A process plant is adding a cabinet to its row of low-voltage switchgear. It needs one motor control centre section: a floor-standing cabinet that takes a three-phase supply and starts, stops, protects and meters three motors. Electricians work from the front aisle; a narrow aisle behind serves for installation.

Motors are worked at the cabinet or from the field. Site colours are red for running, green for stopped and yellow for tripped. If one starter fails, the other two must keep running while it is changed. Nobody may reach into a starter, or remove it, under load. Each needs an off position that takes padlocks with shackles of 5 to 8 mm. Its control circuit must be testable with the motor circuit open; the site brings a 220 V test supply.

Three single-core supply cables of up to 300 mm², 26 to 30 mm thick, come up through the floor, as do the motor and control cables. Three copper bars, 50 x 10 mm, run along the row at 2235, 2310 and 2385 mm above the floor, their fronts 250 mm behind the doors' face.

| Target | Limit |
|---|---|
| Volume | 400 a year |
| Supply | 380 V, 60 Hz, three wires and earth, 500 A |
| Row bars | 800 A |
| Fault current | 25 kA, 52.5 kA peak |
| Motors | 11, 11, 22 kW; 22, 22, 43 A; inrush 290, 290, 560 A |
| Row pitch, height | 600, 2480 mm |
| Depth over everything | 700 mm at most |
| Mass | 350 kg at most |
| Starter change | 10 minutes, no tools |
| Working force | 200 N at most |
| Locked doors and handles | withstand 200 N |
| Doors, beside shut neighbours | open 90° or more; then bear 100 N at the free edge |
| Protection | IP20 shut; no finger reaches live metal with a door open |
| Insulation (IEC 61439-1) | 6 kV impulse; 5.5 mm clearance, 6.3 mm creepage |
| Heat | 450 W at most |

**Design reasoning**

### What 52.5 kA does to the copper

Parallel bars push each other with 0.2 × i² / spacing (kA, m). At the row's 75 mm pitch a 560 mm bar sees 0.2 × 52.5² × 560 / 75 = 4.1 kN. Bars at 80 mm pitch see 6.9 kN/m. These forces set the supports. Normal current sets the sections: 500 A in a 40 x 6 vertical bar is 2.1 A/mm², and 800 A in the row's bars is 1.6 A/mm².

### Filling 600 by 2480 mm

From the floor up: plinth 130, sill 40, blank bay 200, starters 400, 300 and 300, filler 10, metering and main breaker 800, row bars 300. That makes 2480. The 22 kW starter gets the tall bay. A cable wireway runs up the right side, behind a door of its own.

An upright steel plate 300 mm behind the doors' face parts the starters from the vertical bars.

| Choice | Alternative | Why it loses |
|---|---|---|
| Starters slide out on plug-in contacts | Fixed starters | Three supply, three motor and up to 16 control wires to undo with tools, beside live bars |
| Vertical bars behind the starters | Bars beside them | 530 between posts, less 95 of wireway and 236 of enclosed bars, leaves 199 mm; the device rail alone is 200 |
| Supply cables behind the plate | In the wireway | At 60 mm pitch they take 150 of the 163 mm behind the terminal brackets, where the motor cables must rise |
| Handle on the starter, through the door | Handle on the door | Its coupling must find the shaft at every closing |

The last choice has a price: a starter in its test position holds its door open.

### Changing a starter beside live bars

Each starter is a sheet box whose floor runs in two channel guides. At home its contacts sit 13 mm deep on the bars. Drawn 35 mm to the test position, their tips stand about 13 mm clear. The earth fingers overlap their blade by 52 mm at home, so 17 mm still holds in test. The control connector also stays made, and a position switch changes the control circuit over to the site's test supply.

At 130 mm a pawl catches the starter, and a thumb lifts it to take the starter out. By then two wedges have let a shutter down over the bars.

With a starter out, its shut door has an 85 mm hole. A moulded cover, 96 mm across, snaps into it: four fingers catch 0.6 mm or more behind the escutcheon's collar, and no opening is left wider than 5.5 mm. Until it is in, shutter and sunk sockets are the guard. Three covers wait on studs inside the bottom door, under nuts that turn by hand.

A contact finger is 16 x 2 phosphor bronze, sprung 1.5 mm over 60 mm from its screw: 3 × 110,000 × 10.7 × 1.5 / 60³ = 25 N. With friction of 0.3, six of these and two earth fingers of about 36 N drag with 67 N. Weight and connectors bring the pull to an estimated 150 N.

### One quarter turn, three locks

The handle turns a pinion of 12 mm pitch radius, so 90° moves a rack 12 × π/2 = 18.8 mm. The rack throws the breaker's toggle: 100 N × 12 mm = 1.2 N m, or 18 N at each end of the 67 mm grip.

The same rack lifts a 15 x 3 steel bolt. At off its tip is 2 mm below a keeper on the shelf above. At on it stands 13.8 mm through it, and the starter can't be drawn. A cam on the pinion meanwhile lets a sprung lever drop behind a catch on the door. With the door open, a sprung pin blocks the bolt, and so the handle. The padlock goes through a plunger in the grip that enters the cover only at off.

That padlock alone would still let the starter be drawn, and a spare slid into its place could start a motor that someone is working on. So the latch of each starter door takes a padlock too, through two ears, one fixed and one on its knob.

### Holding the bars

Two laminate braces, 370 mm apart, hold the row's bars. The worst section is at the joint holes: 7.35 × 370² / 8 / 2990 = 42 MPa.

The vertical bars lie between moulded barriers with a rib at least every 90 mm: 6.9 × 90² / 8 / 240 = 29 MPa. Above the last rib, bar L1 runs about 220 mm free to its link, where the same sum gives 174 MPa. That span, with the link that holds its end, is the weak spot of this bus. Soft copper would yield there, so the bar needs a harder temper, set in its material, or a support above the barriers; the link is still to be worked out.

### Doors that swing beside a neighbour

The hinge pin sits 7.5 mm in from the door's edge and 10 mm behind its face. The rounded corner sweeps 11 mm about it, and the next cabinet's door starts at 12.5. Slotted stays stop the six wide doors at 100°. A push of 100 N at the free edge, 475 mm out, pulls the shorter stay with 100 × 475 / 65 = 730 N. The wireway door stops on its hinge leaves at 105°.

### Materials and processes at 400 a year

Sheet work stays on turret, laser and brake. Drawn collars give 2 mm sheet 3.5 mm of M5 thread, so M5 screws there need no loose nuts. Tools are made where counts multiply, as for 4,800 barriers, 7,200 contact fingers and 1,200 of each operator moulding.

| Pieces | Material | Process |
|---|---|---|
| Plinth | S235, 3 mm | laser, brake, weld, powder |
| Posts, rails, mullion | DC01, 2.5 mm | turret, brake, weld, powder |
| Doors | DC01, 2 mm | laser, brake, weld, powder |
| Outer sheets | DC01, 1.5 mm | shear, punch, powder |
| Inner walls and plates | galvanised DX51D, 2 mm | turret, brake |
| Starter floors, wrappers | DC01, 2 and 1.5 mm | laser, brake, weld, zinc |
| Bars and links | copper ETP | sawn, or cut and bent; vertical bars tinned |
| Bus barriers, stab bases | SMC, BMC | pressed |
| Braces, shutters, covers | GPO-3 laminate | sawn or routed |
| Contact fingers | phosphor bronze | progressive die, silvered |
| Operator housing, cover, handle | PA6-GF30 V0 | injection moulded |
| Escutcheons, hole covers | PC-ABS V0 | injection moulded |
| Rack | zinc | die cast |
| Pinion | 11SMnPb30 | turned, hobbed |
| Shields | polycarbonate V0 | routed, or bent hot |

Bought: a 630 A frame main breaker set to 500 A, contactors, relays, meters, connectors and latches. The starter breakers are 50, 50 and 75 A. They trip at once at 600 and 900 A, above the inrush of 290 and 560 A; the relays guard against overload.

### Order of assembly

1. Weld and coat plinth, front and rear frames, and doors.
2. Bolt the frames to the plinth and join them with all but the top depth members; fit the gland plate and earth bar.
3. Build buses, shutters, incomer and partition on the bus plate, lying down; lower it in from above and add the top depth members.
4. Add supply cleats, shroud, left wall, terminals, shelves and shields.
5. Slide in the starters, wired on the bench.
6. Hang the doors, the bottom one with the three hole covers on its studs, and with any starter behind taken out for it; close sides, back and roof.

### Check against the brief

The model that follows still lacks the changes asked for in and below the table, and can't be released without them.

| Target | Verdict |
|---|---|
| 400 a year | met by the processes chosen |
| 500 A supply, 800 A row bars | bars at 2.1 A/mm² or less between their bolt holes; temperature rise to be tested |
| 25 kA | open: bar L1 needs the harder temper or the support named above, and its link must be worked out; then to be tested |
| Motors | met: contactors 25, 25 and 65 A |
| 600 pitch, 2480 high | met: 600 and 2479.8 |
| Depth 700 | met: 598 from padlock plunger to rear screws |
| Mass 350 kg | budget 250 kg; the pieces add up to nearer 290; to be weighed |
| Change in 10 minutes, no tools | no tools: met; time to be tested |
| Working force 200 N | to be tested; estimates 150 N for a starter, 150 N for the main toggle |
| Locked parts, 200 N | to be tested; about 560 MPa estimated in the door lever |
| Doors 90° | met: 100° and 105° |
| 100 N on an open door | to be tested |
| IP20, fingers | the hole in an empty bay's door has its cover; slots and door gaps are 5 mm; to be tested with the probe |
| Insulation | 8.5 mm from row bars to brace bolts; the whole to be tested |
| 450 W | to be tested; estimate 350 W |
| No access under load | open: bolt and lever bar it, but a screwdriver can lift the lever on purpose; its hole in the handle must go, unless the buyer allows it |
| Padlock, control test | met by plunger, door latch and test position |
| Other two run on | each has its own breaker and control transformer; that a short circuit in one starter spares the main breaker must be worked out from the breakers' curves |
| Cabinet or field, metering | met: selector and relay display on each starter's door, terminals for field start and stop |
| Floor cables, row bars, colours | met: cleats grip 26 to 30 mm, bars at the row's heights, lit buttons in the site's colours |

What I don't accept, and must change:
- Missed: the main breaker is worked with the metering door open. Closed on a fault, it could burn whoever stands there, so it needs a rotary drive with its handle on that door, where meters and switches must make room; unlike a starter, this breaker is bolted down, so its shaft stays where the coupling can find it. To be worked out are how the drive throws a toggle that takes an estimated 150 N, how it keeps the door shut at on, and where the ammeter's switch and its wires go, since its plate starts 24 mm beside the shaft's line.
- Open: the door-open lock yields to someone who holds its pin in on purpose, and who could then reach into a live starter. The pin needs a guard that only the door gets past, or the buyer's consent, which isn't in yet.

Trade-offs I accept:
- Supply cables and vertical bars are reached only from behind.

design.py (build123d, millimetres) builds the pieces and their assembly, and ends with product, the parts list, where each made piece names the folder of its shop programs. Its other words: bodies: what moves as one, the first standing still; joins: how the copies of a body hold; joints: a tree, each at 0 in the pose drawn; stops: copies that meet at the end of a range; loops: pins that close a linkage; couples: gears, screws, belts and cables; followers: pushed along until they touch; springs: their two ends; order: each copy with the way it comes from, and how far; show: about six seconds of the product at work; stands: false if it is held, hung or bolted down; mounted: what a wall, door or bench holds; yearly: how many are made in a year; spec: the ratings, loads, sizes and flows of such a product; tools: tool points with their payload; harnesses: wires and cables with their ends, holds and runs, cut to length. Part 1 of 6:

FILE: design.py
"""Motor control centre, one section: 380 V, 500 A incomer with metering, and three withdrawable motor starters."""

from collections import defaultdict
from math import acos, asin, cos, degrees, pi, radians, sin, tan

from build123d import *


# x runs to the right from the middle, y back from the face of the doors, z up from the floor.
# Frame members and inner walls stand on that datum; doors and devices have +z toward the operator and +y up.

# ---- Section
WIDTH = 600
BODY_H = 2350
PLINTH_H = 130
TOP = PLINTH_H + BODY_H
SKIN_T = 1.5  # outer sheets, wrappers and guides
PLATE_T = 2  # doors, walls, shelves and mounting plates
FRAME_T = 2.5
LONG_FOLD_R = 3  # plate folded over more than two metres takes a wider die
CLEAR = {3: 3.4, 4: 4.5, 5: 5.5, 6: 6.6, 8: 9, 10: 11, 12: 13.5}  # clearance holes, ISO 273
PILOT = {2.9: 2.3, 4.2: 3.3}  # holes for tapping screws
COLLAR_H = {4: 1.5, 5: 1.5, 6: 2}  # drawn collars give sheet four threads and more
FOLD_PLAY = 0.4  # at each side of a shelf or mounting plate; its screws spring the flanges out
PACKER_T = 1.6  # a stiff plate that goes in between frame members is so much short, and washers fill the gap

# ---- Frame
FRAME_X = 295  # sheets and screw heads stay within the width
FRAME_FRONT = 25
FRAME_BACK = 545
FRAME_TOP = TOP - 5
FRAME_Y = (FRAME_FRONT + FRAME_BACK) / 2
FRAME_Z = (PLINTH_H + FRAME_TOP) / 2
POST_W, POST_D = 30, 50
POST_TOE, POST_CUTS = 15, ((230, 445), (515, 1265))  # the right post's flanges, cut back for a hand at the wireway's terminals
RAIL_H = 40
INNER_X = FRAME_X - POST_W
INNER_FRONT = FRAME_FRONT + POST_D
INNER_BACK = FRAME_BACK - POST_D
MULLION_X = 200  # its web
MEMBER_H = 50
MEMBER_ZS = (155, 480, FRAME_Z, 2125, 2450)
MEMBER_BOLT_X = 278
MEMBER_BOLTS = (-10, 10)
BASE_BOLT_XS = (-230, 230)  # plinth bolts below, lifting nuts above
RAIL_YS = (FRAME_FRONT + POST_D / 2, FRAME_BACK - POST_D / 2)
ROOF_SCREW_XS = (-180, 0, 180)
SIDE_SCREW_ZS = [FRAME_Z + 430 * (k - 2.5) for k in range(6)]
LINE_UP_ZS = [FRAME_Z + 660 * (k - 1.5) for k in range(4)]  # in a row the side sheets come off, and the posts are bolted together over 10 mm spacers
BACK_H = 1170  # each of the two back sheets
BACK_ZS = (PLINTH_H + BACK_H / 2, FRAME_TOP - BACK_H / 2)
BACK_SCREWS = [(x, y) for x in (-278, 278) for y in (-510, -170, 170, 510)]
VENT_L, VENT_W, VENT_Y = 80, 5, 440
FLOOR_BOLT_XS, FLOOR_BOLT_Z = (-140, 140), PLINTH_H + 22
GLAND_XS = (65, 140, 215)  # a motor cable and a control cable for each unit
GLANDS = {50: [(60, 355), (145, 400), (60, 445)],  # the supply, behind the bus plate
          32: [(x, 225) for x in GLAND_XS] + [(-30, 355)], 20: [(x, 160) for x in GLAND_XS]}  # with the supply's earth
GLAND_SLIT = 2  # joins the supply's holes, so that no steel rings one phase

# ---- Plinth
PLINTH_W = 580
PLINTH_T = 3
PLINTH_SEAM = 3
FOOT_W, FOOT_T, ANCHOR_D, ACCESS_D = 70, 5, 14, 40  # a foot in each corner, and the hole over it for drill and socket
FOOT_X = PLINTH_W / 2 - POST_D
ANCHORS = [(side * (FOOT_X - FOOT_W / 2), y) for side in (-1, 1) for y in (INNER_FRONT + FOOT_W / 2, INNER_BACK - FOOT_W / 2)]

# ---- Doors
GAP = 5
DOOR_EDGE = (WIDTH - GAP) / 2  # the doors keep the same gap to the next section's, and swing clear of them
DOOR_RIGHT = 185
DOOR_W = DOOR_EDGE + DOOR_RIGHT
WIREWAY_W = DOOR_EDGE - DOOR_RIGHT - GAP
DOOR_X = DOOR_W / 2 - DOOR_EDGE
WIREWAY_X = DOOR_EDGE - WIREWAY_W / 2
DOOR_FLANGE = 20
SILL_TOP = PLINTH_H + 40
UNIT_PITCH, TALL_PITCH = 300, 400
BAYS = {"top": (2180, TOP), "metering": (1380, 2180), "unit 1": (1070, 1370), "unit 2": (770, 1070), "unit 3": (370, 770),
        "bottom": (SILL_TOP, 370), "wireway": (SILL_TOP, TOP)}  # from seam to seam
UNITS = ("unit 1", "unit 2", "unit 3")
UNIT_TOPS = [BAYS[name][1] for name in UNITS]
FILLER_Z, FILLER_H, FILLER_SCREW_XS = 1375, 10, (-279, 177)
FILLER_BORE_D, FILLER_BORE = 7.5, 5
SEAL_X, SEAL_W, SEAL_T = 182, 11, 7  # foam strip on the mullion; the doors press it to 5
LATCH_EDGE = 25
LATCH_X = DOOR_RIGHT - LATCH_EDGE
WIREWAY_LATCH_X = WIREWAY_X - WIREWAY_W / 2 + LATCH_EDGE
LATCHES = {"metering": (-230, 230), "wireway": (-665, 645)}  # about the door's middle, where the others have theirs
KNOB_D = 30
LATCH_D, LATCH_FLATS = 16, 14
EAR_WAY, EAR_SPAN, EAR_T, EAR_H, EAR_HOLE = 225, (17, 32), 3, 22, (24, 13)  # the latch of a starter's door takes a padlock through two ears
CAM_GRIP, CAM_L, CAM_W, CAM_T, CAM_RAMP = FRAME_FRONT + FRAME_T, 30, 16, 4, 3.5
HINGE_IN = 10  # the pin, from the section's side and the door's face
HINGE_X = WIDTH / 2 - HINGE_IN
PIN_D, PIN_HOLE, THRUST_T = 5, 5.3, 1
HINGE_PLAY = 0.3  # under the lower leaf
PIN_GRIP = FRAME_T + THRUST_T + HINGE_PLAY + PLATE_T + 0.1
PIN_HEAD_D, PIN_HEAD_H, PIN_L, PIN_CHAMFER = 8, 1.5, 7.85, 0.3
PIN_GROOVE_D, PIN_GROOVE_W = 4, 0.75  # for DIN 6799 4
LEAF_FOOT, LEAF_FRONT, LEAF_SCREW_X, LEAF_SCREWS = (12, 26), 7, 18, (16, 32)
HINGE_SWING = 105  # where a door's flange meets the leaves
DOOR_SWING = 100  # where its stay stops a wide door
STAY_PIN, STAY_POST = Vector(-200, 12), Vector(-120, 50)  # in the door's lower flange, and on the shelf
UNIT_STAY_PIN, UNIT_STAY_POST = Vector(-140, 12), Vector(-95, 50)  # under the shelf, past the racking bolt below
STAY_W, STAY_SLOT, STAY_SLEEVE, CLINCH_D = 18, 8.4, 2.5, 6.4
STAY_PAD_W, STAY_PAD_T = 30, 5  # stands in for a shelf behind the bottom door

# ---- On the doors
NAMEPLATE = (320, 70, 3)
NAMEPLATE_SCREWS = [(-150, 0), (150, 0), (0, 26), (0, -26)]
METER_XS = (DOOR_X - 100, DOOR_X + 100)
METER_Z, METER_W, METER_H, DIAL_D = 2080, 80, 14, 74
METER_BODY_D, METER_STUDS = 65, 64
SWITCH_Z, SWITCH_W, SWITCH_KNOB_D, SWITCH_SCREWS = 1880, 64, 45, 48
METER_SWITCHES = ("Voltmeter switch", "Ammeter switch")
TITLE = (60, 22, 2)
LABEL, LABEL_SCREW_XS, LABEL_DROP = (80, 18, 2), (-33, 33), 25  # drops count from a bay's upper seam
HANDLE_X, HANDLE_DROP = -155, 105
ESCUTCHEON_W, ESCUTCHEON_BORE = 115, 85
ESCUTCHEON_H, ESCUTCHEON_SCREWS = 10, 96
HOLE_COVER_D, HOLE_COVER_T, HOLE_COVER_XS = 96, 2, (-130, -25, 80)  # for the door of an empty bay; they wait inside the bottom door
SNAP_X, SNAP_W = (40.1, 41.9, 43), 8  # a finger's inside, outside and barb, from the middle of the cover
TICK, TICK_R = (7, 1.5, 0.4), 49  # the marks that the handle points to
DISPLAY_X, DISPLAY_DROP, DISPLAY_W = 65, 100, 72
DISPLAY_CUTOUT = 68  # IEC 61554
PILOT_XS, PILOT_DROP, BEZEL_D = (-35, 15, 65, 115), 200, 30
PILOT_D, PILOT_HOLE = 22, 22.4  # IEC 60947-5-1
BUTTON_TRAVEL = 4
LEGEND_W, LEGEND_UP, LEGEND_T, LEGEND_R = 36, 33, 1, 2

# ---- Inner steel
BUS_PLATE_Y = 300
BUS_PLATE_Z = (345, 2470)
SLING_D, SLING_HOLES = 11, [(-185, 2450), (185, 2450)]  # for shackles, to lower the bus panel in
WALL_Z = (345, 2185)
TIE_Y = 322  # bolts of the bus plate and earth bar in the depth members
WALL_SCREW_YS = (110, 260)
BAY_LEFT = -INNER_X + PLATE_T
BAY_RIGHT = MULLION_X - POST_W - PLATE_T
BAY_X = (BAY_LEFT + BAY_RIGHT) / 2
WIREWAY_LEFT = BAY_RIGHT + PLATE_T
PARTITION_SCREWS = [(183, z) for z in (400, 820, 1240, 1660, 2080)]
PARTITION_SLOT = 7.5  # the middle screw sets its height, the others stand in slots
SHELF_UP, SHELF_LIP, SHELF_FRONT = 10, 20, 29
SHELF_ZS = [BAYS[name][0] + SHELF_UP for name in UNITS] + [FILLER_Z + SHELF_UP]
TOP_SHELF_Z = BAYS["top"][0] + STAY_PAD_T
SHELF_SCREW_DROP, SHELF_SCREW_YS, TOP_SHELF_SCREW_YS = 13, (95, 275), (95, 160)
TERMINAL_X, TERMINAL_Y, TERMINAL_DROPS = 235, 130, (170, 345)  # motor and field terminals in the wireway
SUPPORT_Y, SUPPORT_ZS = 200, (425, 725, 1025)  # for the motor and control cables
BRACKET_SCREWS = [(18, -12), (18, 12)]  # behind and above a bracket's middle
CAP_SCREWS = [(205, 2165), (270, 2165)]
END_COVER_SCREWS = [(BAY_X - 80, 357), (BAY_X + 80, 357)]
GROMMET_D, GROMMET_Y = 16, 284
STANDOFF_L = 120
SHIELD_T = 3

# ---- Buses
PHASE = 80
PHASE_XS = [BAY_X + k * PHASE for k in (-1, 0, 1)]
INSULATOR_H = 40
BUS_L, BUS_W, BUS_T = 560, 50, 10  # horizontal bars
BUS_Z, BUS_PITCH = 2310, 75
BUS_ZS = [BUS_Z - k * BUS_PITCH for k in (-1, 0, 1)]
BUS_BACK = BUS_PLATE_Y - INSULATOR_H
BUS_FRONT = BUS_BACK - BUS_T
BRACE_XS, BRACE_W, BRACE_H, BRACE_CAP_T = (-185, 185), 25, 246, 10
BRACE_D, BRACE_SEAT = INSULATOR_H + BUS_T - 0.5, BUS_W + 0.4  # the cap bears on the bars
BRACE_BOLTS = [BUS_PITCH * k for k in (-1.5, -0.5, 0.5, 1.5)]
JOINT_BOLTS = (-12.5, 12.5)
LINK_REACH = 35  # from a vertical bar to its joint on the horizontal bar
DROP_W, DROP_T, DROP_R, DROP_END = 40, 6, 1, 410  # vertical bars
BARRIER_W, BARRIER_L, BARRIER_D, BARRIER_WEB = 236, 300, 35, 3
BARRIER_ZS = [380 + k * BARRIER_L for k in range(6)]
BARRIER_PORT, BARRIER_RIBS = 240, (40, 130, 220, 260)
BARRIER_BOLTS = [(x, y) for x in (-108, 108) for y in (80, 180)]
COVERED = 3  # barriers under one rear cover
DROP_Y = BUS_PLATE_Y + PLATE_T + BARRIER_D
LAMINATE_T = 3  # shutters and covers
EARTH_W, EARTH_T, EARTH_X, EARTH_TOP = 30, 5, 235, 1300
EARTH_SCREW = (EARTH_X, 400)
EARTH_TERMINALS = [(EARTH_X, top - 200) for top in UNIT_TOPS]  # for the earth wires of the motor terminals
BLADE_DROP, BLADE_TIP = 90, 220  # a unit's earth blade: it makes 35 before the stabs, and holds in the test position
BLADE_BOLTS = [(EARTH_X, top - BLADE_DROP) for top in UNIT_TOPS]
BUS_COVER_Y = BUS_PLATE_Y - STANDOFF_L
BUS_COVER_POSTS = [(x, 2445) for x in (-235, -30, 30, 235)]
BUS_COVER_SCREWS = [(x, TOP_SHELF_Z + 13) for x in (-140, -30, 30, 140)]

# ---- Shutters, about the stabs' level
STAB_DROP = 150
SHUTTER_W, SHUTTER_SPAN, SHUTTER_TRAVEL, SHUTTER_PLAY = 300, (14, 124), 30, 0.3
SHUTTER_SPARE = 4  # of its slots, beyond the lift of the wedges
SHUTTER_STUD_X, SHUTTER_STUDS, SHOULDER_D = 137, (30, 78), 8
SPRING_X, SPRING_ENDS, SPRING_OUT, ANCHOR_POST_D = 122, (-35, 60), 15, 4
SINK_D = 6.72  # head of ISO 10642 M3
SPRING_WIRE = 0.8
HOOK_REACH = (ANCHOR_POST_D + SPRING_WIRE) / 2  # a hook passes round its post
SHUTTER_COIL = dict(wire=SPRING_WIRE, outer=8, coils=50, free=56, fitted=SPRING_ENDS[1] - SPRING_ENDS[0] + 2 * HOOK_REACH)  # pulls with 3 to 8 N

# ---- Incomer
MAIN = dict(w=140, h=255, d=110, pole=45, holes=180, pad=INSULATOR_H, screw=10, pocket=(32, 28), seat=74)  # 630 A frame
MAIN_X, MAIN_Z = BAY_X + LINK_REACH, 1940
MAIN_PAD = 113.5  # terminal screws from the breaker's middle
MAIN_TOGGLE = 2.5  # times the unit breaker's toggle
PHASE_BARRIER_L, PHASE_BARRIER_T, BEAD_D, BEAD_IN = 60, 2, 4, 5  # between the poles; their beads slide into the case
MAIN_PLATE_Y, MAIN_PLATE_X, MAIN_PLATE_Z = 250, (-230, 135), (1645, 2160)
MAIN_PLATE_SCREWS = [(x, z) for x in (-245, 150) for z in (1680, 1900, 2120)]
BAR_W, BAR_T, BAR_R = 30, 10, 12  # risers and incoming bars
BAR_END = (15, 45)  # holes of bar end 30, DIN 43673
BAR_BACK = MAIN_PLATE_Y - INSULATOR_H
BAR_XS = [MAIN_X + k * PHASE for k in (-1, 0, 1)]
SPREAD = (30, 75)  # from a terminal screw to the two corners of the spread
RISER_SET = 45  # angle of the risers' two bends
CT_Z, CT_SCREWS = 1725, [(-23, -21), (23, 21)]
INSULATOR_Z, INCOMING_END = 1675, 1595
METER_RAIL_X, METER_RAIL_L, METER_RAIL_SCREWS, METER_RAIL_UP = -157, 125, (-50, 50), 60  # fuses and test terminals reach through the shield
SHIELD_Y, SHIELD_SEAM = MAIN_PLATE_Y - STANDOFF_L, 1850  # the supply side has a shield of its own
SHIELD_W, SHIELD_PLAY, LOOM_NOTCH = BAY_RIGHT - BAY_LEFT - 14, 1.5, 17
MAIN_SHIELD_POSTS = [(x, z) for x in (-215, 120) for z in (SHIELD_SEAM + 20, 2135)]
SUPPLY_SHIELD_POSTS = [(x, SHIELD_SEAM - 20) for x, _ in MAIN_SHIELD_POSTS[::2]]
LONG_POSTS = [(-215, 1430), (78, 1430)]  # on the bus plate

# ---- Supply: three single cores of up to 300 mm2 rise straight from their glands, behind the bus plate
SUPPLY_X = BAY_RIGHT - INSULATOR_H - BAR_T / 2
SUPPLY_Y, SUPPLY_PITCH, SUPPLY_TAIL, SUPPLY_POST_Y = 415, 60, 80, 260
SUPPLY_YS = [SUPPLY_Y + k * SUPPLY_PITCH for k in (-1, 0, 1)]
SUPPLY_ZS = [INCOMING_END + BAR_W / 2 - k * SUPPLY_PITCH for k in (2, 1, 0)]
SUPPLY_WINDOW_W = 66
SHROUD_X, SHROUD_Y, SHROUD_Z = (82, 193), (305, 510), (1290, 1655)  # round the links' tails and the cables' lugs
SUPPLY_BRACKET_SCREWS, SHROUD_SCREWS = ([(x, z) for z in (1340, 1610)] for x in (205, 183))
CLEAT_X, CLEAT_ZS = 107, (540, 850, 1160)  # each bears 2.5 kN at the peak of a short circuit
CLEAT_L, CLEAT_D, CLEAT_H, CLEAT_SEAT, CLEAT_NIP = 190, 25, 20, 30, 2  # a half; two grip cores of 26 to 30
CLEAT_BOLTS, CLEAT_SCREW_XS, CLEAT_BRACKET_T = (-85, -30, 30, 85), (100, 148), 5

# ---- Units, about the middle of the bay and its upper seam
UNIT_W, UNIT_FLOOR_W = 390, 410
UNIT_FRONT, UNIT_BACK = 45, 253
UNIT_HEAD = 14  # room over the wrapper
UNIT_SEAT = SHELF_UP + SKIN_T  # the floor's underside over the lower seam
UNIT_LIP, UNIT_FRONT_LIP = 14, 40
STRAP_H, STRAP_D, STRAP_SCREWS = 21, 27, [(-186, -13), (186, -13)]
UNIT_TEST, UNIT_CAUGHT, UNIT_TRAVEL = 35, 130, 380
GUIDE_L, GUIDE_PLAY, GUIDE_FLARE, GUIDE_MOUTH = 220, 0.5, 6, 17
GUIDE_FRONT, GUIDE_H = UNIT_FRONT + PLATE_T, 2 * SKIN_T + UNIT_LIP + 2 * GUIDE_PLAY
PAWL_Y, PAWL_UP, PAWL_W, PAWL_T = 135, 14, 16, 5  # the drop-out catch; its pivot stands over the guide's flange
PAWL_TAIL, PAWL_HOOK, PAWL_RAKE, PAWL_NOSE, PAWL_GAP = 40, 64, 3, (112, 12), 30
PAWL_FALL, PAWL_LIFT = 5.4, 30.8  # degrees, until it lies on the flange and its tail on the floor
BOW_XS, BOW_SPAN, BOW_H, BOW_D = (-65, 65), 88, 35, 10  # the grips, level with the lock, so that a pull doesn't cock the unit
LOCK_X, LOCK_UP = 140, 20
BREAKER = dict(w=76, h=130, d=70, pole=25, holes=90, pad=28, seat=70)  # 125 A frame
BREAKER_PAD, TUNNEL_D, TUNNEL_L, TUNNEL_DRIVER_D = 57.5, 9, 12, 6.5  # its box terminals lie sunk in the case, IP20
HOOD_H, HOOD_D, HOOD_WALL = 23, 64, 1.5  # with its apron it covers the whole line end, and leads the arc gases to the rear
HOOD_ROOM, HOOD_SLIDE, VENT_DROP = 3, 9, 46  # strap and mounting plate are cut away beside it and behind it
BREAKER_X, BREAKER_Y = HANDLE_X - BAY_X, 102
STEP_X, DEVICE_Y, PLATE_MARGIN, PLATE_SCREW_DROPS = -50, 210, 35, (55, 150)  # the stepped mounting plate
RAIL_X, RAIL_L, SHORT_RAIL_L = 70, 200, 66
RAIL_DROPS = {UNIT_PITCH: (95, 215), TALL_PITCH: (125, 305)}
RAIL_SCREWS, SHORT_RAIL_SCREWS = (-87.5, 87.5), (-17, 17)
STARTER_X = -45  # contactor and relay, from the middle of their rails
TRANSFORMER_X, TRANSFORMER_DROP, TRANSFORMER_SCREWS = -130, 225, (64, 66)
CONTROL_X, CONTROL_DROP, CONTROL_SCREWS = -164, 90, (-53, 53)
OUTLET_X, OUTLET_DROP, OUTLET_SCREWS = 170, 215, (-43, 43)
PLUG_FLOAT, PLUG_FOOT, FUNNEL = 1.5, 3.3, 2.5  # the fixed halves float on shoulder screws, and funnels bring the halves in line
POSITION_X, POSITION_DROP, POSITION_BUSH_D, POSITION_TRAVEL, STRIKER_L = 170, 100, 12, 3, 30  # the switch that is pressed when the unit is home
POSITION_BODY, POSITION_PITCH, POSITION_ENTRIES = (20, 49, 30), 6, (24, 10)  # a row of three terminals for each pole
EARTH_LINE = [(1, 0), (1, 28), (6, 35), (3.4, 92), (7, 100)]  # middle line of an earth finger
EARTH_Y, EARTH_SCREW_YS, EARTH_BLOCK_L, EARTH_BLOCK_T = 180, (6, 19), 25, 8
EARTH_SET = 2  # degrees: free, a finger stands 2 further in than on the blade, and so presses with 36 N
OUTLET_BLADES = [(0, -22), (0, 0), (0, 22)]

# ---- Wire ways
LUG_T, TOOTHED_T, STUD_FLANGE = 1, 0.6, 1
MOUNT_W, MOUNT_H, MOUNT_HOLE = 19, 4.5, 6.5  # tie mounts; those of power leads snap into holes
LEAD_CLEAT_T, LEAD_CLEAT_RIM, LEAD_CLEAT_HOLE = 6, 8, 8  # the sleeved leads from the stabs pass two cleats
LEAD_CLEAT_SCREWS = [(-45, -32), (45, -32)]  # from the middle hole
STEP_CLEAT = (228, 90)  # the cleat on the step of the mounting plate: y and drop of its middle hole
CLIP_D, CLIP_W, CLIP_T, CLIP_FOOT, CLIP_REACH = 13, 12, 1.4, 3, 14.5  # cable clips
CLIP_SPACER = 8  # keeps the loop off the door
LOOP_ZS = {"metering": 1960, **{name: BAYS[name][1] - CONTROL_DROP for name in UNITS}}  # where a door's loom leaves the bay wall
LOOP_YS, LOOP_XS, LOOP_FALL = (68, 200), (-236, -110), 155  # its clip and tie on the wall and, lower down, on the door
WALL_EARTH = (150, 60)  # y, and height over the loom
DOOR_EARTH = (-140, -125)  # x, and height over the loom
DOOR_BONDS = {"top": (MEMBER_ZS[-1], -150), "bottom": (MEMBER_ZS[0], 150), "wireway": (FRAME_Z, 150)}  # plain doors' earth wires: the depth member, and the stud over it
BOND_X = 250
FIELD_DROP, FIELD_TIE_XS = 275, (-155, 60)  # the field wires along the bus plate
WIREWAY_TIE_Y = 195  # on the partition
WAYS, WAY_PITCH = 16, 5  # terminals of the control connector
WAY_YS = [WAY_PITCH * (k - (WAYS - 1) / 2) for k in range(WAYS)]
DOOR_CLAMPS, FIELD_CLAMPS = 19, 8  # each way of the fixed half has two clamps, so far from the bus plate
RJ45 = (11.9, 6.9)  # mouth of the socket, IEC 60603-7
CT_TIE, METER_TIE = (-190, 1760), (-190, 1965)  # on the main plate
TAP_TIES = [(-95, 168), (-50, 155), (10, 142)]  # the voltmeter's taps, each apart under the top shelf
CT_EARTH = (-155, 1750)
LEAD_TIE = (25, 65)  # in the wrapper's back: x and drop
SIDE_TIE = (175, 26)  # the position switch's wires, in the wrapper's right side: y and drop
ARCH_DROP = 23  # leads pass over the mounting plate here, clear of the shelf above
STEP_TIE_YS, STEP_TIE_DROP = (175, 150, 125), 150  # breaker to contactor, on the step of the mounting plate
MOTOR_TIE_XS, MOTOR_TIE_DROP = (25, 45, 65), 305  # relay to outlet, in the tall wrapper's back
GROMMET_DROPS = [OUTLET_DROP + y for _, y in OUTLET_BLADES] + [FIELD_DROP]

# ---- Devices on rails: width, height, depth, height of the nose, depth of the shoulders, poles, wire entry
CONTACTOR = (45, 85, 97, 51, 68, 3, 8)
LARGE_CONTACTOR = (55, 114, 130, 68, 91, 3, 11)
TAP_ENTRY, TAP_BEHIND = 5, 13  # each line pole has a second clamp for a thin wire
RELAY = (70, 56, 100, 34, 82, 8, 5)
FUSE_HOLDER = (52.5, 81, 60, 45, 44, 3, 7)
TEST_TERMINALS = (32.8, 72, 60, 45, 44, 4, 5)
TERMINAL_STRIP = (93.6, 43, 42, 28, 32, 18, 3.5)
MOTOR_TERMINALS = (48.8, 55, 47, 36, 36, 4, 8)
FIELD_TERMINALS = (49.6, 43, 42, 28, 32, 8, 3.5)
END_STOP = (8, 44, 30, 20, 20, 0, 0)

# ---- Stabs, from the wrapper's back
STAB_T, STAB_H, STAB_R = 2, 16, 6
STAB_LINE = [(1, 11), (1, 29), (10, 34), (3.65, 77), (9.5, 85)]  # middle line of a finger
STAB_GROOVE_W, STAB_GROOVE_H, STAB_GROOVE_END = 4.5, 1.8, 25  # guides a stab's tails, so that its flare always finds the bar
STAB_SCREW_Y, STAB_SLIT, STAB_WASHER_T = 17, 40, 1.2
STAB_SET = 2  # degrees: free, a finger stands 1.5 further in than on the bar, and so presses with 25 N
STAB_BASE_W, STAB_BASE_D, STAB_BASE_Z = 200, 37, (-12, 8.2)
NOSE_W, NOSE_L = 26, 14
WEDGE_T, WEDGE_TOP, WEDGE_FLAT, WEDGE_TIP = 8, 24, 88, 133  # the fingers that lift the shutter
STAB_FIX_XS = (-PHASE / 2, PHASE / 2)
STAB_PAD_W, STAB_FIX_DEPTH, STAB_COVER_SCREW_Y = 40, 13, 26
BLADE_X = UNIT_W / 2 + EARTH_BLOCK_T + STAB_T  # the earth fingers are of the same strip

# ---- Rotary operator, from the breaker's face
OPERATOR_D = 80
HOUSING_H, COVER_TOP, HOUSING_FLOOR = 25, 41, 3
BLEND_R = 0.8  # inside corners of the mouldings
COVER_SCREWS, COVER_SEAT = [(-24, 12), (24, -12)], 28
MODULE, TEETH, PRESSURE, BACKLASH, SHIFT, ROOT_R = 1.5, 16, 20, 0.1, 0.3, 0.45
PITCH_R = MODULE * TEETH / 2
THROW = PITCH_R * pi / 2
RESET = 8  # degrees past off, where a tripped breaker latches again
RESET_THROW = THROW * RESET / 90
GEAR_Z = (13, 22.5)
RACK_SIDES, RACK_L, RACK_FACE = (-19, 12), 34, 9.3  # its teeth bear 10 N m on the handle against a barred bolt
JOURNAL_D, HANDLE_SQUARE, HANDLE_PIN_D, HANDLE_PIN_Z = 14, 9, 3, 9
JOURNAL_PLAY, CAM_SQUARE_TOP, PINION_TOP = 0.2, HOUSING_H - 0.2, 55
BEARING_WAIST = (HOUSING_H + COVER_TOP) / 2
HANDLE_Z, HANDLE_DISC_D, GRIP_W, GRIP_SPAN = COVER_TOP + 0.5, 62, 18, (-33, 34)
GRIP_H = 31
GRIP_LINE_X, GRIP_LINE_L = -13, 30  # the sunk line that points to the marks
PLUNGER_X = 24
SHACKLE_D, SHACKLE_Z = 8.5, 18  # for shackles of 5 to 8, which hold the plunger 4 to 7 deep in the cover
PLUNGER_TRAVEL, PLUNGER_SPRING = 8, (3.5, 16)  # until it is pressed, its eye lies hidden in the grip
PLUNGER_COIL = dict(wire=0.6, outer=10, coils=3, free=16, fitted=PLUNGER_SPRING[1] - PLUNGER_SPRING[0])
PLUNGER_D, PLUNGER_L, PLUNGER_HEAD_D, PLUNGER_CONE, PLUNGER_LEAD = 5, 39, 12, 0.8, 0.4
PLUNGER_BORE, GRIP_WALL = PLUNGER_HEAD_D + 0.6, 2.5
PLUNGER_PIN_Z, PLUNGER_PIN_HOLE, SPRING_PIN_L = PLUNGER_SPRING[1] + HANDLE_PIN_D, 3.3, 16  # its pin keeps it in, and its eye in line
TOGGLE_PIVOT, TOGGLE_L, TOGGLE_D = 25, 33, 7
TOGGLE_LEAN = degrees(asin(THROW / 2 / TOGGLE_L))
TOGGLE_RESET = degrees(asin((THROW / 2 + RESET_THROW) / TOGGLE_L)) - TOGGLE_LEAN

# ---- Door interlock: a sprung lever holds the door's catch; a cam lifts it at off, and a screwdriver on its pin at on
LEVER_AT, LEVER_LIFT, LEVER_SPARE = Vector(20, 18), 25, 5  # its pin, and degrees from latched to free and on to its stop
LEVER_L, LEVER_W, TAIL_L, TAIL_W = 32, 11, 18, 6
TAIL_WAY = LEVER_LIFT / 2 - 90  # at off
LOBE_D, STOP_ARM_W = 26, 12  # the cam, whose arm stops the handle
DEFEATER_D, DEFEATER_FLATS, DEFEATER_HEAD_D, DEFEATER_HEAD_H = 6, 4, 8, 3
DEFEATER_SLOT, DEFEATER_TIP, DRIVER_D = 1.5, 15.5, 5
DEFEATER_TOP = COVER_TOP - 0.2
DEFEATER_SEAT = DEFEATER_TOP - DEFEATER_HEAD_H
DEFEATER_THREAD, DEFEATER_RELIEF_D, DEFEATER_RELIEF = 4, 3, (GEAR_Z[1] - 1.2, GEAR_Z[1])  # a lock nut against its shoulder keeps the lever on
TORSION_WIRE, TORSION_R, TORSION_PITCH, TORSION_TURN = 1, 7.5, 2.5, 1410  # the lever's spring
TORSION_LEG, TORSION_HOOK_R, TORSION_TOP, TORSION_TIP = 25, 1.5, 37, 19.5  # shut in between the cover's roof and the lever, it stays hooked
TORSION_SET = 60  # degrees wound up at off: 30 to 55 N mm
CATCH_X, CATCH_FOOT, CATCH_W, CATCH_BARB = 45, 22, 18, 8
CATCH_THROAT, CATCH_L = 9.5, 25  # from the door's inner face

# ---- Racking interlock: at on, the rack has lifted a bolt into a keeper on the shelf above
BOLT_W, BOLT_T, BOLT_PLAY = 15, 3, 0.3
BOLT_HEAD, BOLT_NECK_W = (9, 13), 7  # in the rack's T-slot
BOLT_DROP = 12  # its tip at off
BOLT_Y = BREAKER_Y - BREAKER["d"] - HOUSING_FLOOR - BOLT_T / 2
KEEPER_W, KEEPER_H, KEEPER_T, KEEPER_FRONT, KEEPER_DROP = 170, 14.5, 3, 4, 10
KEEPER_WINDOW_W, KEEPER_WINDOW_Y = BOLT_W + 3, 22.5

# ---- Open-door interlock: a sprung pin's head stands in the bolt's keyhole until the door, or the fitter's other hand, pushes it back
DOOR_PIN_DROP, DOOR_PIN_TRAVEL, DOOR_PIN_D, DOOR_PIN_NECK_D = 27, 8, 8, 5
DOOR_PIN_CLIP, DOOR_PIN_HEAD, DOOR_PIN_CONE = 4, (31, 37), 0.5  # behind the doors' face; it ends in front of the breaker's hood
STRAP_TAB_W, STRAP_TAB_D = 130, 35  # its lip bridges the cut-away web
DOOR_PIN_SPRING = (DOOR_PIN_CLIP + 0.7, GUIDE_FRONT - STRAP_TAB_D)
DOOR_PIN_COIL = dict(wire=0.5, outer=7, coils=7, free=20, fitted=DOOR_PIN_SPRING[1] - DOOR_PIN_SPRING[0])  # presses with 1.3 to 3.6 N
PIN_GUIDE_W, PIN_GUIDE_T, PIN_GUIDE_BACK = 20, 8, BOLT_Y - BOLT_T / 2 - 0.5

UP = (Align.CENTER, Align.CENTER, Align.MIN)
CUT = Mode.SUBTRACT
FRONT, BACK, LEFT, RIGHT, ABOVE, BELOW = (0, -1, 0), (0, 1, 0), (-1, 0, 0), (1, 0, 0), (0, 0, 1), (0, 0, -1)


# ================================================================ Features

def block(xs, ys, zs, mode=Mode.ADD):
    """A box between the limits."""
    with Locations((sum(xs) / 2, sum(ys) / 2, sum(zs) / 2)):
        Box(abs(xs[1] - xs[0]), abs(ys[1] - ys[0]), abs(zs[1] - zs[0]), mode=mode)


def rod(d, z0, z1, at=((0, 0),), mode=Mode.ADD):
    """Cylinders along z."""
    with Locations(*[(x, y, (z0 + z1) / 2) for x, y in at]):
        Cylinder(d / 2, abs(z1 - z0), mode=mode)


def holes(d, points, axis="z", reach=4):
    """Holes along an axis, which reach so far to each side of their points."""
    with Locations(*points):
        Cylinder(d / 2, 2 * reach, rotation={"x": (0, 90, 0), "y": (90, 0, 0), "z": (0, 0, 0)}[axis], mode=CUT)


def aimed(point, way):
    return Plane(origin=point, z_dir=way).location


def collars(d, t, points, way):
    """Drawn and tapped collars in a sheet t thick. The screws enter at the points and run this way."""
    with Locations(*[aimed(point, way) for point in points]):
        Cylinder((d + t) / 2, t + COLLAR_H[d], align=UP)
        Cylinder(d / 2, t + COLLAR_H[d], align=UP, mode=CUT)


def prism(sketch, z0, z1, mode=Mode.ADD, draft=0):
    """A sketch extruded from z0 to z1; with draft it narrows on the way."""
    extrude(Pos(0, 0, z0) * sketch, amount=z1 - z0, taper=draft, mode=mode)


def oblong(w, h, r=0, at=((0, 0),)):
    with BuildSketch() as outline:
        with Locations(*at):
            RectangleRounded(w, h, r) if r else Rectangle(w, h)
    return outline.sketch


def disc(d, at=((0, 0),)):
    with BuildSketch() as outline:
        with Locations(*at):
            Circle(d / 2)
    return outline.sketch


def hexagon(flats):
    with BuildSketch() as outline:
        RegularPolygon(flats / 2, 6, major_radius=False)
    return outline.sketch


def fluted(d, flutes, flute_d, depth):
    with BuildSketch() as outline:
        Circle(d / 2)
        with PolarLocations(d / 2 + flute_d / 2 - depth, flutes):
            Circle(flute_d / 2, mode=CUT)
    return outline.sketch


def edges_at(builder, z):
    """The edges that lie at that height."""
    return builder.edges().filter_by(Plane.XY).filter_by_position(Axis.Z, z - 0.01, z + 0.01)


def toward(angle, length):
    return Vector(length, 0).rotate(Axis.Z, angle)


def at_y(y, points):
    return [(x, y, z) for x, z in points]


def corners(w, h=None, about=(0, 0)):
    return [(about[0] + i * w / 2, about[1] + j * (h or w) / 2) for i in (-1, 1) for j in (-1, 1)]


def folded(line, t, r=None):
    """The section of a strip t thick, folded along its middle line with inside radius r (one thickness if left out)."""
    r, points = r or t, [Vector(*p) for p in line]
    ways = [(b - a).normalized() for a, b in zip(points, points[1:])]
    normals = [Vector(-w.Y, w.X) for w in ways]
    mitres = [normals[0], *((a + b) / (1 + a.dot(b)) for a, b in zip(normals, normals[1:])), normals[-1]]
    left, right = ([p + m * side * t / 2 for p, m in zip(points, mitres)] for side in (1, -1))
    with BuildSketch() as section:
        Polygon(*right, *left[::-1], align=None)
        for k in range(1, len(points) - 1):
            inner, outer = (left, right) if ways[k - 1].cross(ways[k]).Z > 0 else (right, left)
            fillet(section.vertices().sort_by_distance(inner[k])[0], r)
            fillet(section.vertices().sort_by_distance(outer[k])[0], r + t)
    return section.sketch


def along_x(section, x0, x1, mode=Mode.ADD):
    """A section in y and z, extruded along x."""
    extrude(Plane.YZ.offset(x0) * section, amount=x1 - x0, dir=(1, 0, 0), mode=mode)


def along_y(section, y0, y1):
    """A section in x and z, extruded along y."""
    extrude(Plane.XZ.offset(-y0) * section, amount=y1 - y0, dir=(0, 1, 0))


def pan(w, h, t, flanges, plane=Plane.XY, radii=None):
    """A sheet w x h over its folds, its face on the plane and its metal behind it.
    flanges: outside heights at +x, +y, -x and -y, folded back (negative: forward). radii: inside each fold (t if left out)."""
    sides, radii = [(w / 2, h / 2), (h / 2, w / 2)] * 2, radii or [t] * 4
    flat = [half - (r + t) * bool(f) for (half, _), f, r in zip(sides, flanges, radii)]
    extrude(plane * oblong(flat[0] + flat[2], flat[1] + flat[3], at=[((flat[0] - flat[2]) / 2, (flat[1] - flat[3]) / 2)]), amount=-t)
    for k, ((half, across), height, r) in enumerate(zip(sides, flanges, radii)):
        if not height:
            continue
        turned = plane.location * Rot(0, 0, 90 * k)
        tip = -height if height > 0 else -height - t
        section = folded([(half - r - 2 * t, -t / 2), (half - t / 2, -t / 2), (half - t / 2, tip)], t, r)
        extrude(turned * (Plane.XZ.offset(-flat[(k + 1) % 4]) * section), amount=flat[(k + 1) % 4] + flat[k - 1])
        if height > 0:  # the leg runs on past the corner relief, to 0.3 from its neighbour
            ends = [across - t - 0.3 if flanges[j] > 0 else flat[j] for j in ((k + 1) % 4, k - 1)]
            leg, relief = oblong(t, sum(ends), at=[(half - t / 2, (ends[0] - ends[1]) / 2)]), max(radii) + t
            extrude(turned * Pos(0, 0, -relief) * leg, amount=relief - height)


def latch_hole(at):
    with BuildSketch() as outline:
        with Locations(*at):
            Circle(LATCH_D / 2 + 0.15)
        add(oblong(LATCH_D + 2, LATCH_FLATS + 0.3, at=at), mode=Mode.INTERSECT)
    return outline.sketch


def pilot_holes(at):
    """22 mm holes with their key notch, IEC 60947-5-1."""
    holes(PILOT_HOLE, at)
    prism(oblong(3.2, 4, at=[(x, y + 11) for x, y in at]), -4, 4, CUT)


# ================================================================ Plinth

def plinth_section():
    """Channel with its web on 0 and its flanges inward."""
    m = PLINTH_T / 2
    return folded([(POST_D, m), (m, m), (m, PLINTH_H - m), (POST_D, PLINTH_H - m)], PLINTH_T)


def make_plinth_front():
    with BuildPart() as channel:
        along_x(plinth_section(), PLINTH_SEAM / 2, PLINTH_W / 2)
        holes(CLEAR[12], [(BASE_BOLT_XS[1], POST_D / 2, z) for z in (0, PLINTH_H)])
    return channel.part


def make_plinth_rear():
    with BuildPart() as channel:
        along_x(plinth_section(), -PLINTH_W / 2, PLINTH_W / 2)
        holes(CLEAR[12], [(x, POST_D / 2, PLINTH_H) for x in BASE_BOLT_XS])
    return channel.part


def make_plinth_side():
    half, tongue = INNER_BACK - FRAME_Y, FRAME_BACK - FRAME_Y - PLINTH_T
    with BuildPart() as channel:
        along_y(plinth_section(), -half, half)
        block((0, PLINTH_T), (-tongue, tongue), (2 * PLINTH_T + 0.5, PLINTH_H - 2 * PLINTH_T - 0.5))  # the web closes the ends of front and rear
    return channel.part


def make_plinth_splice():
    with BuildPart() as splice:
        prism(oblong(80, PLINTH_H - 14, 3), 0, PLINTH_T)  # backs the seam
    return splice.part


def make_anchor_foot():
    """About the corner in which two lower flanges meet.."""
    with BuildPart() as foot:
        with BuildSketch() as outline:
            Rectangle(FOOT_W, FOOT_W, align=Align.MIN)
            chamfer(outline.vertices().sort_by_distance((0, 0))[-1], FOOT_W / 2)
        extrude(amount=FOOT_T)
        rod(ANCHOR_D, 0, FOOT_T, [(FOOT_W / 2, FOOT_W / 2)], CUT)
    return foot.part


# ================================================================ Frame

def upright(web_x, side, front, z0=PLINTH_H, z1=FRAME_TOP):
    """A post's channel; its flanges point away from that side."""
    m = FRAME_T / 2
    web, toe = web_x - side * m, web_x - side * POST_W
    prism(folded([(toe, front + m), (web, front + m), (web, front + POST_D - m), (toe, front + POST_D - m)], FRAME_T), z0, z1)


def corner_post(side, front, inner_y):
    upright(side * FRAME_X, side, front)
    collars(6, FRAME_T, [(side * FRAME_X, front + POST_D / 2, z) for z in SIDE_SCREW_ZS], (-side, 0, 0))
    collars(6, FRAME_T, [(side * MEMBER_BOLT_X, inner_y, z + dz) for z in MEMBER_ZS for dz in MEMBER_BOLTS], FRONT if inner_y > front else BACK)


def line_up_bolts(side, front):
    return [(side * FRAME_X, front + POST_D / 2, z) for z in LINE_UP_ZS]


def hinge_levels(door):
    """Each leaf's bearing face, and the way (1 up, -1 down) in which it looks."""
    low, high = BAYS[door]
    inset = GAP / 2 + PLATE_T + THRUST_T
    return [(high - inset, 1), (low + inset + HINGE_PLAY, -1)] + [((low + high) / 2, 1)] * (door == "wireway")


def leaf_screws(door):
    x = (HINGE_X - LEAF_SCREW_X) * (1 if door == "wireway" else -1)
    return [(x, z - way * down) for z, way in hinge_levels(door) for down in LEAF_SCREWS]


def make_left_post():
    with BuildPart() as post:
        corner_post(-1, FRAME_FRONT, INNER_FRONT)
        collars(6, FRAME_T, line_up_bolts(-1, FRAME_FRONT), RIGHT)  # for bolts from the next section's wireway
        collars(5, FRAME_T, [(x, FRAME_FRONT, z) for door in BAYS if door != "wireway" for x, z in leaf_screws(door)], BACK)
        collars(4, FRAME_T, [(FILLER_SCREW_XS[0], FRAME_FRONT, FILLER_Z)], BACK)
    return post.part


def make_right_post():
    with BuildPart() as post:
        corner_post(1, FRAME_FRONT, INNER_FRONT)
        holes(CLEAR[6], line_up_bolts(1, FRAME_FRONT), "x")
        collars(5, FRAME_T, at_y(FRAME_FRONT, leaf_screws("wireway")), BACK)
        for span in POST_CUTS:
            block((INNER_X, FRAME_X - POST_TOE), (FRAME_FRONT, INNER_FRONT), span, CUT)
    return post.part


def make_rear_post():
    with BuildPart() as post:
        corner_post(1, INNER_BACK, INNER_BACK)
        holes(CLEAR[6], line_up_bolts(1, INNER_BACK), "x")
        collars(6, FRAME_T, [(x, FRAME_BACK, z + dz) for z in BACK_ZS for x, dz in BACK_SCREWS if x > 0], FRONT)
    return post.part


def make_mullion():
    with BuildPart() as mullion:
        upright(MULLION_X, 1, FRAME_FRONT, PLINTH_H + RAIL_H, FRAME_TOP - RAIL_H)
        collars(5, FRAME_T, at_y(INNER_FRONT, PARTITION_SCREWS), FRONT)
        collars(4, FRAME_T, [(FILLER_SCREW_XS[1], FRAME_FRONT, FILLER_Z)], BACK)
        for dz in LATCHES["wireway"]:  # the wireway's cams enter through the bend
            z = sum(BAYS["wireway"]) / 2 + dz
            block((MULLION_X - 6, MULLION_X + 1), (FRAME_FRONT - 1, FRAME_FRONT + 11), (z - CAM_L - 4, z + CAM_W / 2 + 4), CUT)
    return mullion.part


def make_frame_rail():
    m = FRAME_T / 2
    with BuildPart() as rail:
        along_x(folded([(m, RAIL_H), (m, m), (POST_D - m, m), (POST_D - m, RAIL_H)], FRAME_T), -INNER_X, INNER_X)
        holes(CLEAR[12], [(x, POST_D / 2, 0) for x in BASE_BOLT_XS])
        collars(6, FRAME_T, [(x, POST_D / 2, 0) for x in ROOF_SCREW_XS], ABOVE)
        collars(6, FRAME_T, [(x, POST_D, FLOOR_BOLT_Z - PLINTH_H) for x in FLOOR_BOLT_XS], FRONT)
    return rail.part


def make_sill():
    with BuildPart() as sill:
        pan(WIDTH, SILL_TOP - GAP / 2 - PLINTH_H, PLATE_T, [FRAME_FRONT] * 4)
    return sill.part


def make_depth_member():
    """As on the right: the web's inner face on x = 0, flanges and end tabs outward."""
    with BuildPart() as member:
        pan(INNER_BACK - INNER_FRONT, MEMBER_H, FRAME_T, [POST_W] * 4, Plane((0, FRAME_Y, 0), (0, 1, 0), (-1, 0, 0)))
        holes(CLEAR[6], [(MEMBER_BOLT_X - INNER_X, y, z) for y in (INNER_FRONT, INNER_BACK) for z in MEMBER_BOLTS], "y")
        collars(6, FRAME_T, [(0, TIE_Y, 0)], RIGHT)
        collars(5, FRAME_T, [(0, y, 0) for y in WALL_SCREW_YS], RIGHT)
    return member.part


def make_gland_plate():
    back, supply = INNER_BACK - PACKER_T, [Vector(at) for at in GLANDS[50]]
    with BuildPart() as plate:
        pan(2 * INNER_X - 1, back - INNER_FRONT, PLATE_T, (0, 35, 0, 35), Plane((0, (INNER_FRONT + back) / 2, 0), (1, 0, 0), (0, 0, -1)))
        holes(CLEAR[6], [(x, y, FLOOR_BOLT_Z - PLINTH_H) for x in FLOOR_BOLT_XS for y in (INNER_FRONT, back)], "y")
        for size, places in GLANDS.items():
            holes(size + 0.3, places)  # gland holes, EN 62444
        holes(ACCESS_D, ANCHORS)
        with BuildSketch():
            for a, b in zip(supply, supply[1:]):
                SlotCenterPoint((a + b) / 2, b, GLAND_SLIT)
        extrude(amount=PLATE_T, mode=CUT)
    return plate.part


# ================================================================ Outer sheets

def make_side_sheet():
    with BuildPart() as sheet:
        prism(oblong(FRAME_BACK - FRAME_FRONT, FRAME_TOP - PLINTH_H), 0, SKIN_T)
        holes(CLEAR[6], [(y - FRAME_Y, z - FRAME_Z) for y in RAIL_YS for z in SIDE_SCREW_ZS])
    return sheet.part


def make_back_sheet():
    with BuildPart() as sheet:
        with BuildSketch():
            Rectangle(2 * FRAME_X, BACK_H)
            with Locations((0, VENT_Y)), GridLocations(VENT_L + 20, 3 * VENT_W, 4, 9):
                SlotOverall(VENT_L, VENT_W, mode=CUT)
        extrude(amount=SKIN_T)
        holes(CLEAR[6], BACK_SCREWS)
    return sheet.part


def make_roof():
    with BuildPart() as roof:
        prism(oblong(2 * (FRAME_X + SKIN_T), FRAME_BACK - FRAME_FRONT), 0, SKIN_T)
        holes(CLEAR[6], [(x, y - FRAME_Y) for x in ROOF_SCREW_XS for y in RAIL_YS])
        holes(CLEAR[12], [(x, y - FRAME_Y) for x in BASE_BOLT_XS for y in RAIL_YS])
    return roof.part

def make_filler_bar():
    with BuildPart() as bar:
        block((-DOOR_EDGE, SEAL_X), (0, FRAME_FRONT), (-FILLER_H / 2, FILLER_H / 2))
        holes(CLEAR[4], [(x, 0, 0) for x in FILLER_SCREW_XS], "y", FRAME_FRONT)
        holes(FILLER_BORE_D, [(x, 0, 0) for x in FILLER_SCREW_XS], "y", FILLER_BORE)
    return bar.part


def make_door_seal():
    with BuildPart() as seal:
        prism(oblong(SEAL_W, FRAME_TOP - PLINTH_H - 2 * RAIL_H - 10), 0, SEAL_T)
    return seal.part


# ================================================================ Doors

def door_pan(pitch, latches=(0,), stay=STAY_PIN):
    pan(DOOR_W, pitch - GAP, PLATE_T, [DOOR_FLANGE] * 4)
    prism(latch_hole([(LATCH_X - DOOR_X, y) for y in latches]), -4, 4, CUT)
    holes(PIN_HOLE, [(-HINGE_X - DOOR_X, side * (pitch - GAP) / 2, -HINGE_IN) for side in (-1, 1)], "y")
    holes(PIN_HOLE, [(stay.X - DOOR_X, (GAP - pitch) / 2, -stay.Y)], "y")


def pitch_of(door):
    return BAYS[door][1] - BAYS[door][0]


def make_top_door():
    with BuildPart() as door:
        door_pan(pitch_of("top"))
        holes(3, NAMEPLATE_SCREWS)
    return door.part


def make_metering_door():
    middle = sum(BAYS["metering"]) / 2
    with BuildPart() as door:
        door_pan(pitch_of("metering"), LATCHES["metering"])
        for x in METER_XS:
            meter, switch = (x - DOOR_X, METER_Z - middle), (x - DOOR_X, SWITCH_Z - middle)
            holes(METER_BODY_D + 1, [meter])
            holes(12, [switch])
            holes(CLEAR[4], corners(METER_STUDS, about=meter) + corners(SWITCH_SCREWS, about=switch))
    return door.part


def unit_door(pitch):
    handle = (HANDLE_X - DOOR_X, pitch / 2 - HANDLE_DROP)
    with BuildPart() as door:
        door_pan(pitch, stay=UNIT_STAY_PIN)
        holes(ESCUTCHEON_BORE + 2, [handle])
        holes(CLEAR[3], corners(ESCUTCHEON_SCREWS, about=handle))
        holes(3, [(handle[0] + x, pitch / 2 - LABEL_DROP) for x in LABEL_SCREW_XS])
        prism(oblong(DISPLAY_CUTOUT, DISPLAY_CUTOUT, at=[(DISPLAY_X - DOOR_X, pitch / 2 - DISPLAY_DROP)]), -4, 4, CUT)
        pilot_holes([(x - DOOR_X, pitch / 2 - PILOT_DROP) for x in PILOT_XS])
    return door.part


def make_unit_door():
    return unit_door(UNIT_PITCH)


def make_tall_unit_door():
    return unit_door(TALL_PITCH)


def make_bottom_door():
    with BuildPart() as door:
        door_pan(pitch_of("bottom"))
    return door.part


def make_wireway_door():
    height = pitch_of("wireway") - GAP
    with BuildPart() as door:
        pan(WIREWAY_W, height, PLATE_T, [DOOR_FLANGE] * 4, radii=[LONG_FOLD_R, PLATE_T] * 2)
        prism(latch_hole([(WIREWAY_LATCH_X - WIREWAY_X, y) for y in LATCHES["wireway"]]), -4, 4, CUT)
        holes(PIN_HOLE, [(HINGE_X - WIREWAY_X, side * height / 2, -HINGE_IN) for side in (-1, 1)], "y")
    return door.part


def make_hinge_lug():
    """The door's half of the wireway's middle hinge."""
    a, side, corner = HINGE_IN - PLATE_T, DOOR_EDGE - PLATE_T - HINGE_X, LONG_FOLD_R + 0.5
    with BuildPart() as lug:
        with BuildSketch():
            Polygon((-20, -a), (side - corner, -a), (side, corner - a), (side, a), (-a, a), (-20, 2 - a), align=None)
            Circle(PIN_HOLE / 2, mode=CUT)
        extrude(amount=PLATE_T)
    return lug.part


def hinge_leaf(hand):
    """A gooseneck on the pin's axis."""
    reach, m = FRAME_FRONT - HINGE_IN, FRAME_T / 2
    arm = Vector(HINGE_X + PLATE_T - DOOR_EDGE, DOOR_FLANGE - HINGE_IN).rotate(Axis.Z, -HINGE_SWING).Y
    with BuildPart() as leaf:
        along_x(folded([(-LEAF_FRONT, -m), (reach - m, -m), (reach - m, -LEAF_SCREWS[1] - 8)], FRAME_T), *LEAF_FOOT)
        block((0, 14.5), (arm, 9), (-FRAME_T, 0), CUT)  # room for the flange's edge
        with BuildSketch():
            Polygon((0, -PIN_D), (LEAF_FOOT[0], -LEAF_FRONT), (LEAF_FOOT[0], arm), (0, arm), align=None)
        extrude(amount=-FRAME_T)
        rod(2 * PIN_D, -FRAME_T, 0)
        holes(PIN_HOLE, [(0, 0)])
        holes(CLEAR[5], [(LEAF_SCREW_X, reach, -z) for z in LEAF_SCREWS], "y")
        if hand < 0:
            mirror(about=Plane.YZ, mode=Mode.REPLACE)
    return leaf.part


def make_left_hinge_leaf():
    return hinge_leaf(1)


def make_right_hinge_leaf():
    return hinge_leaf(-1)


def make_hinge_pin():
    with BuildPart() as pin:
        rod(PIN_HEAD_D, 0, PIN_HEAD_H)
        rod(PIN_D, -PIN_GRIP, 0)
        rod(PIN_GROOVE_D, -PIN_GRIP - PIN_GROOVE_W, -PIN_GRIP)
        rod(PIN_D, -PIN_L, -PIN_GRIP - PIN_GROOVE_W)
        chamfer([pin.edges().sort_by(Axis.Z)[k] for k in (0, -1)], PIN_CHAMFER)
    return pin.part


def stay_line(pin, post, swing):
    """From a stay's pin to its post, with the door so far open."""
    hinge = Vector(-HINGE_X, HINGE_IN)
    return post - hinge - (pin - hinge).rotate(Axis.Z, -swing)


def stay_link(pin, post, t):
    """About its pin. The far end of the slot stops the open door, and so spares the hinges.."""
    near, far = stay_line(pin, post, 0).length - 5, stay_line(pin, post, DOOR_SWING).length - (STAY_SLOT - SHOULDER_D) / 2
    with BuildPart() as stay:
        with BuildSketch():
            SlotCenterPoint((far / 2 + 2, 0), (0, 0), STAY_W)
            SlotCenterPoint(((near + far) / 2, 0), (far, 0), STAY_SLOT, mode=CUT)
            Circle(PIN_HOLE / 2, mode=CUT)
        extrude(amount=t)
    return stay.part


def make_door_stay():
    return stay_link(STAY_PIN, STAY_POST, FRAME_T)


def make_unit_stay():
    return stay_link(UNIT_STAY_PIN, UNIT_STAY_POST, PLATE_T)


def make_stay_pad():
    """Across the flanges of the lower front rail.."""
    with BuildPart() as pad:
        prism(oblong(STAY_PAD_W, POST_D), 0, STAY_PAD_T)
        rod(5, 0, STAY_PAD_T, mode=CUT)  # tapped
    return pad.part
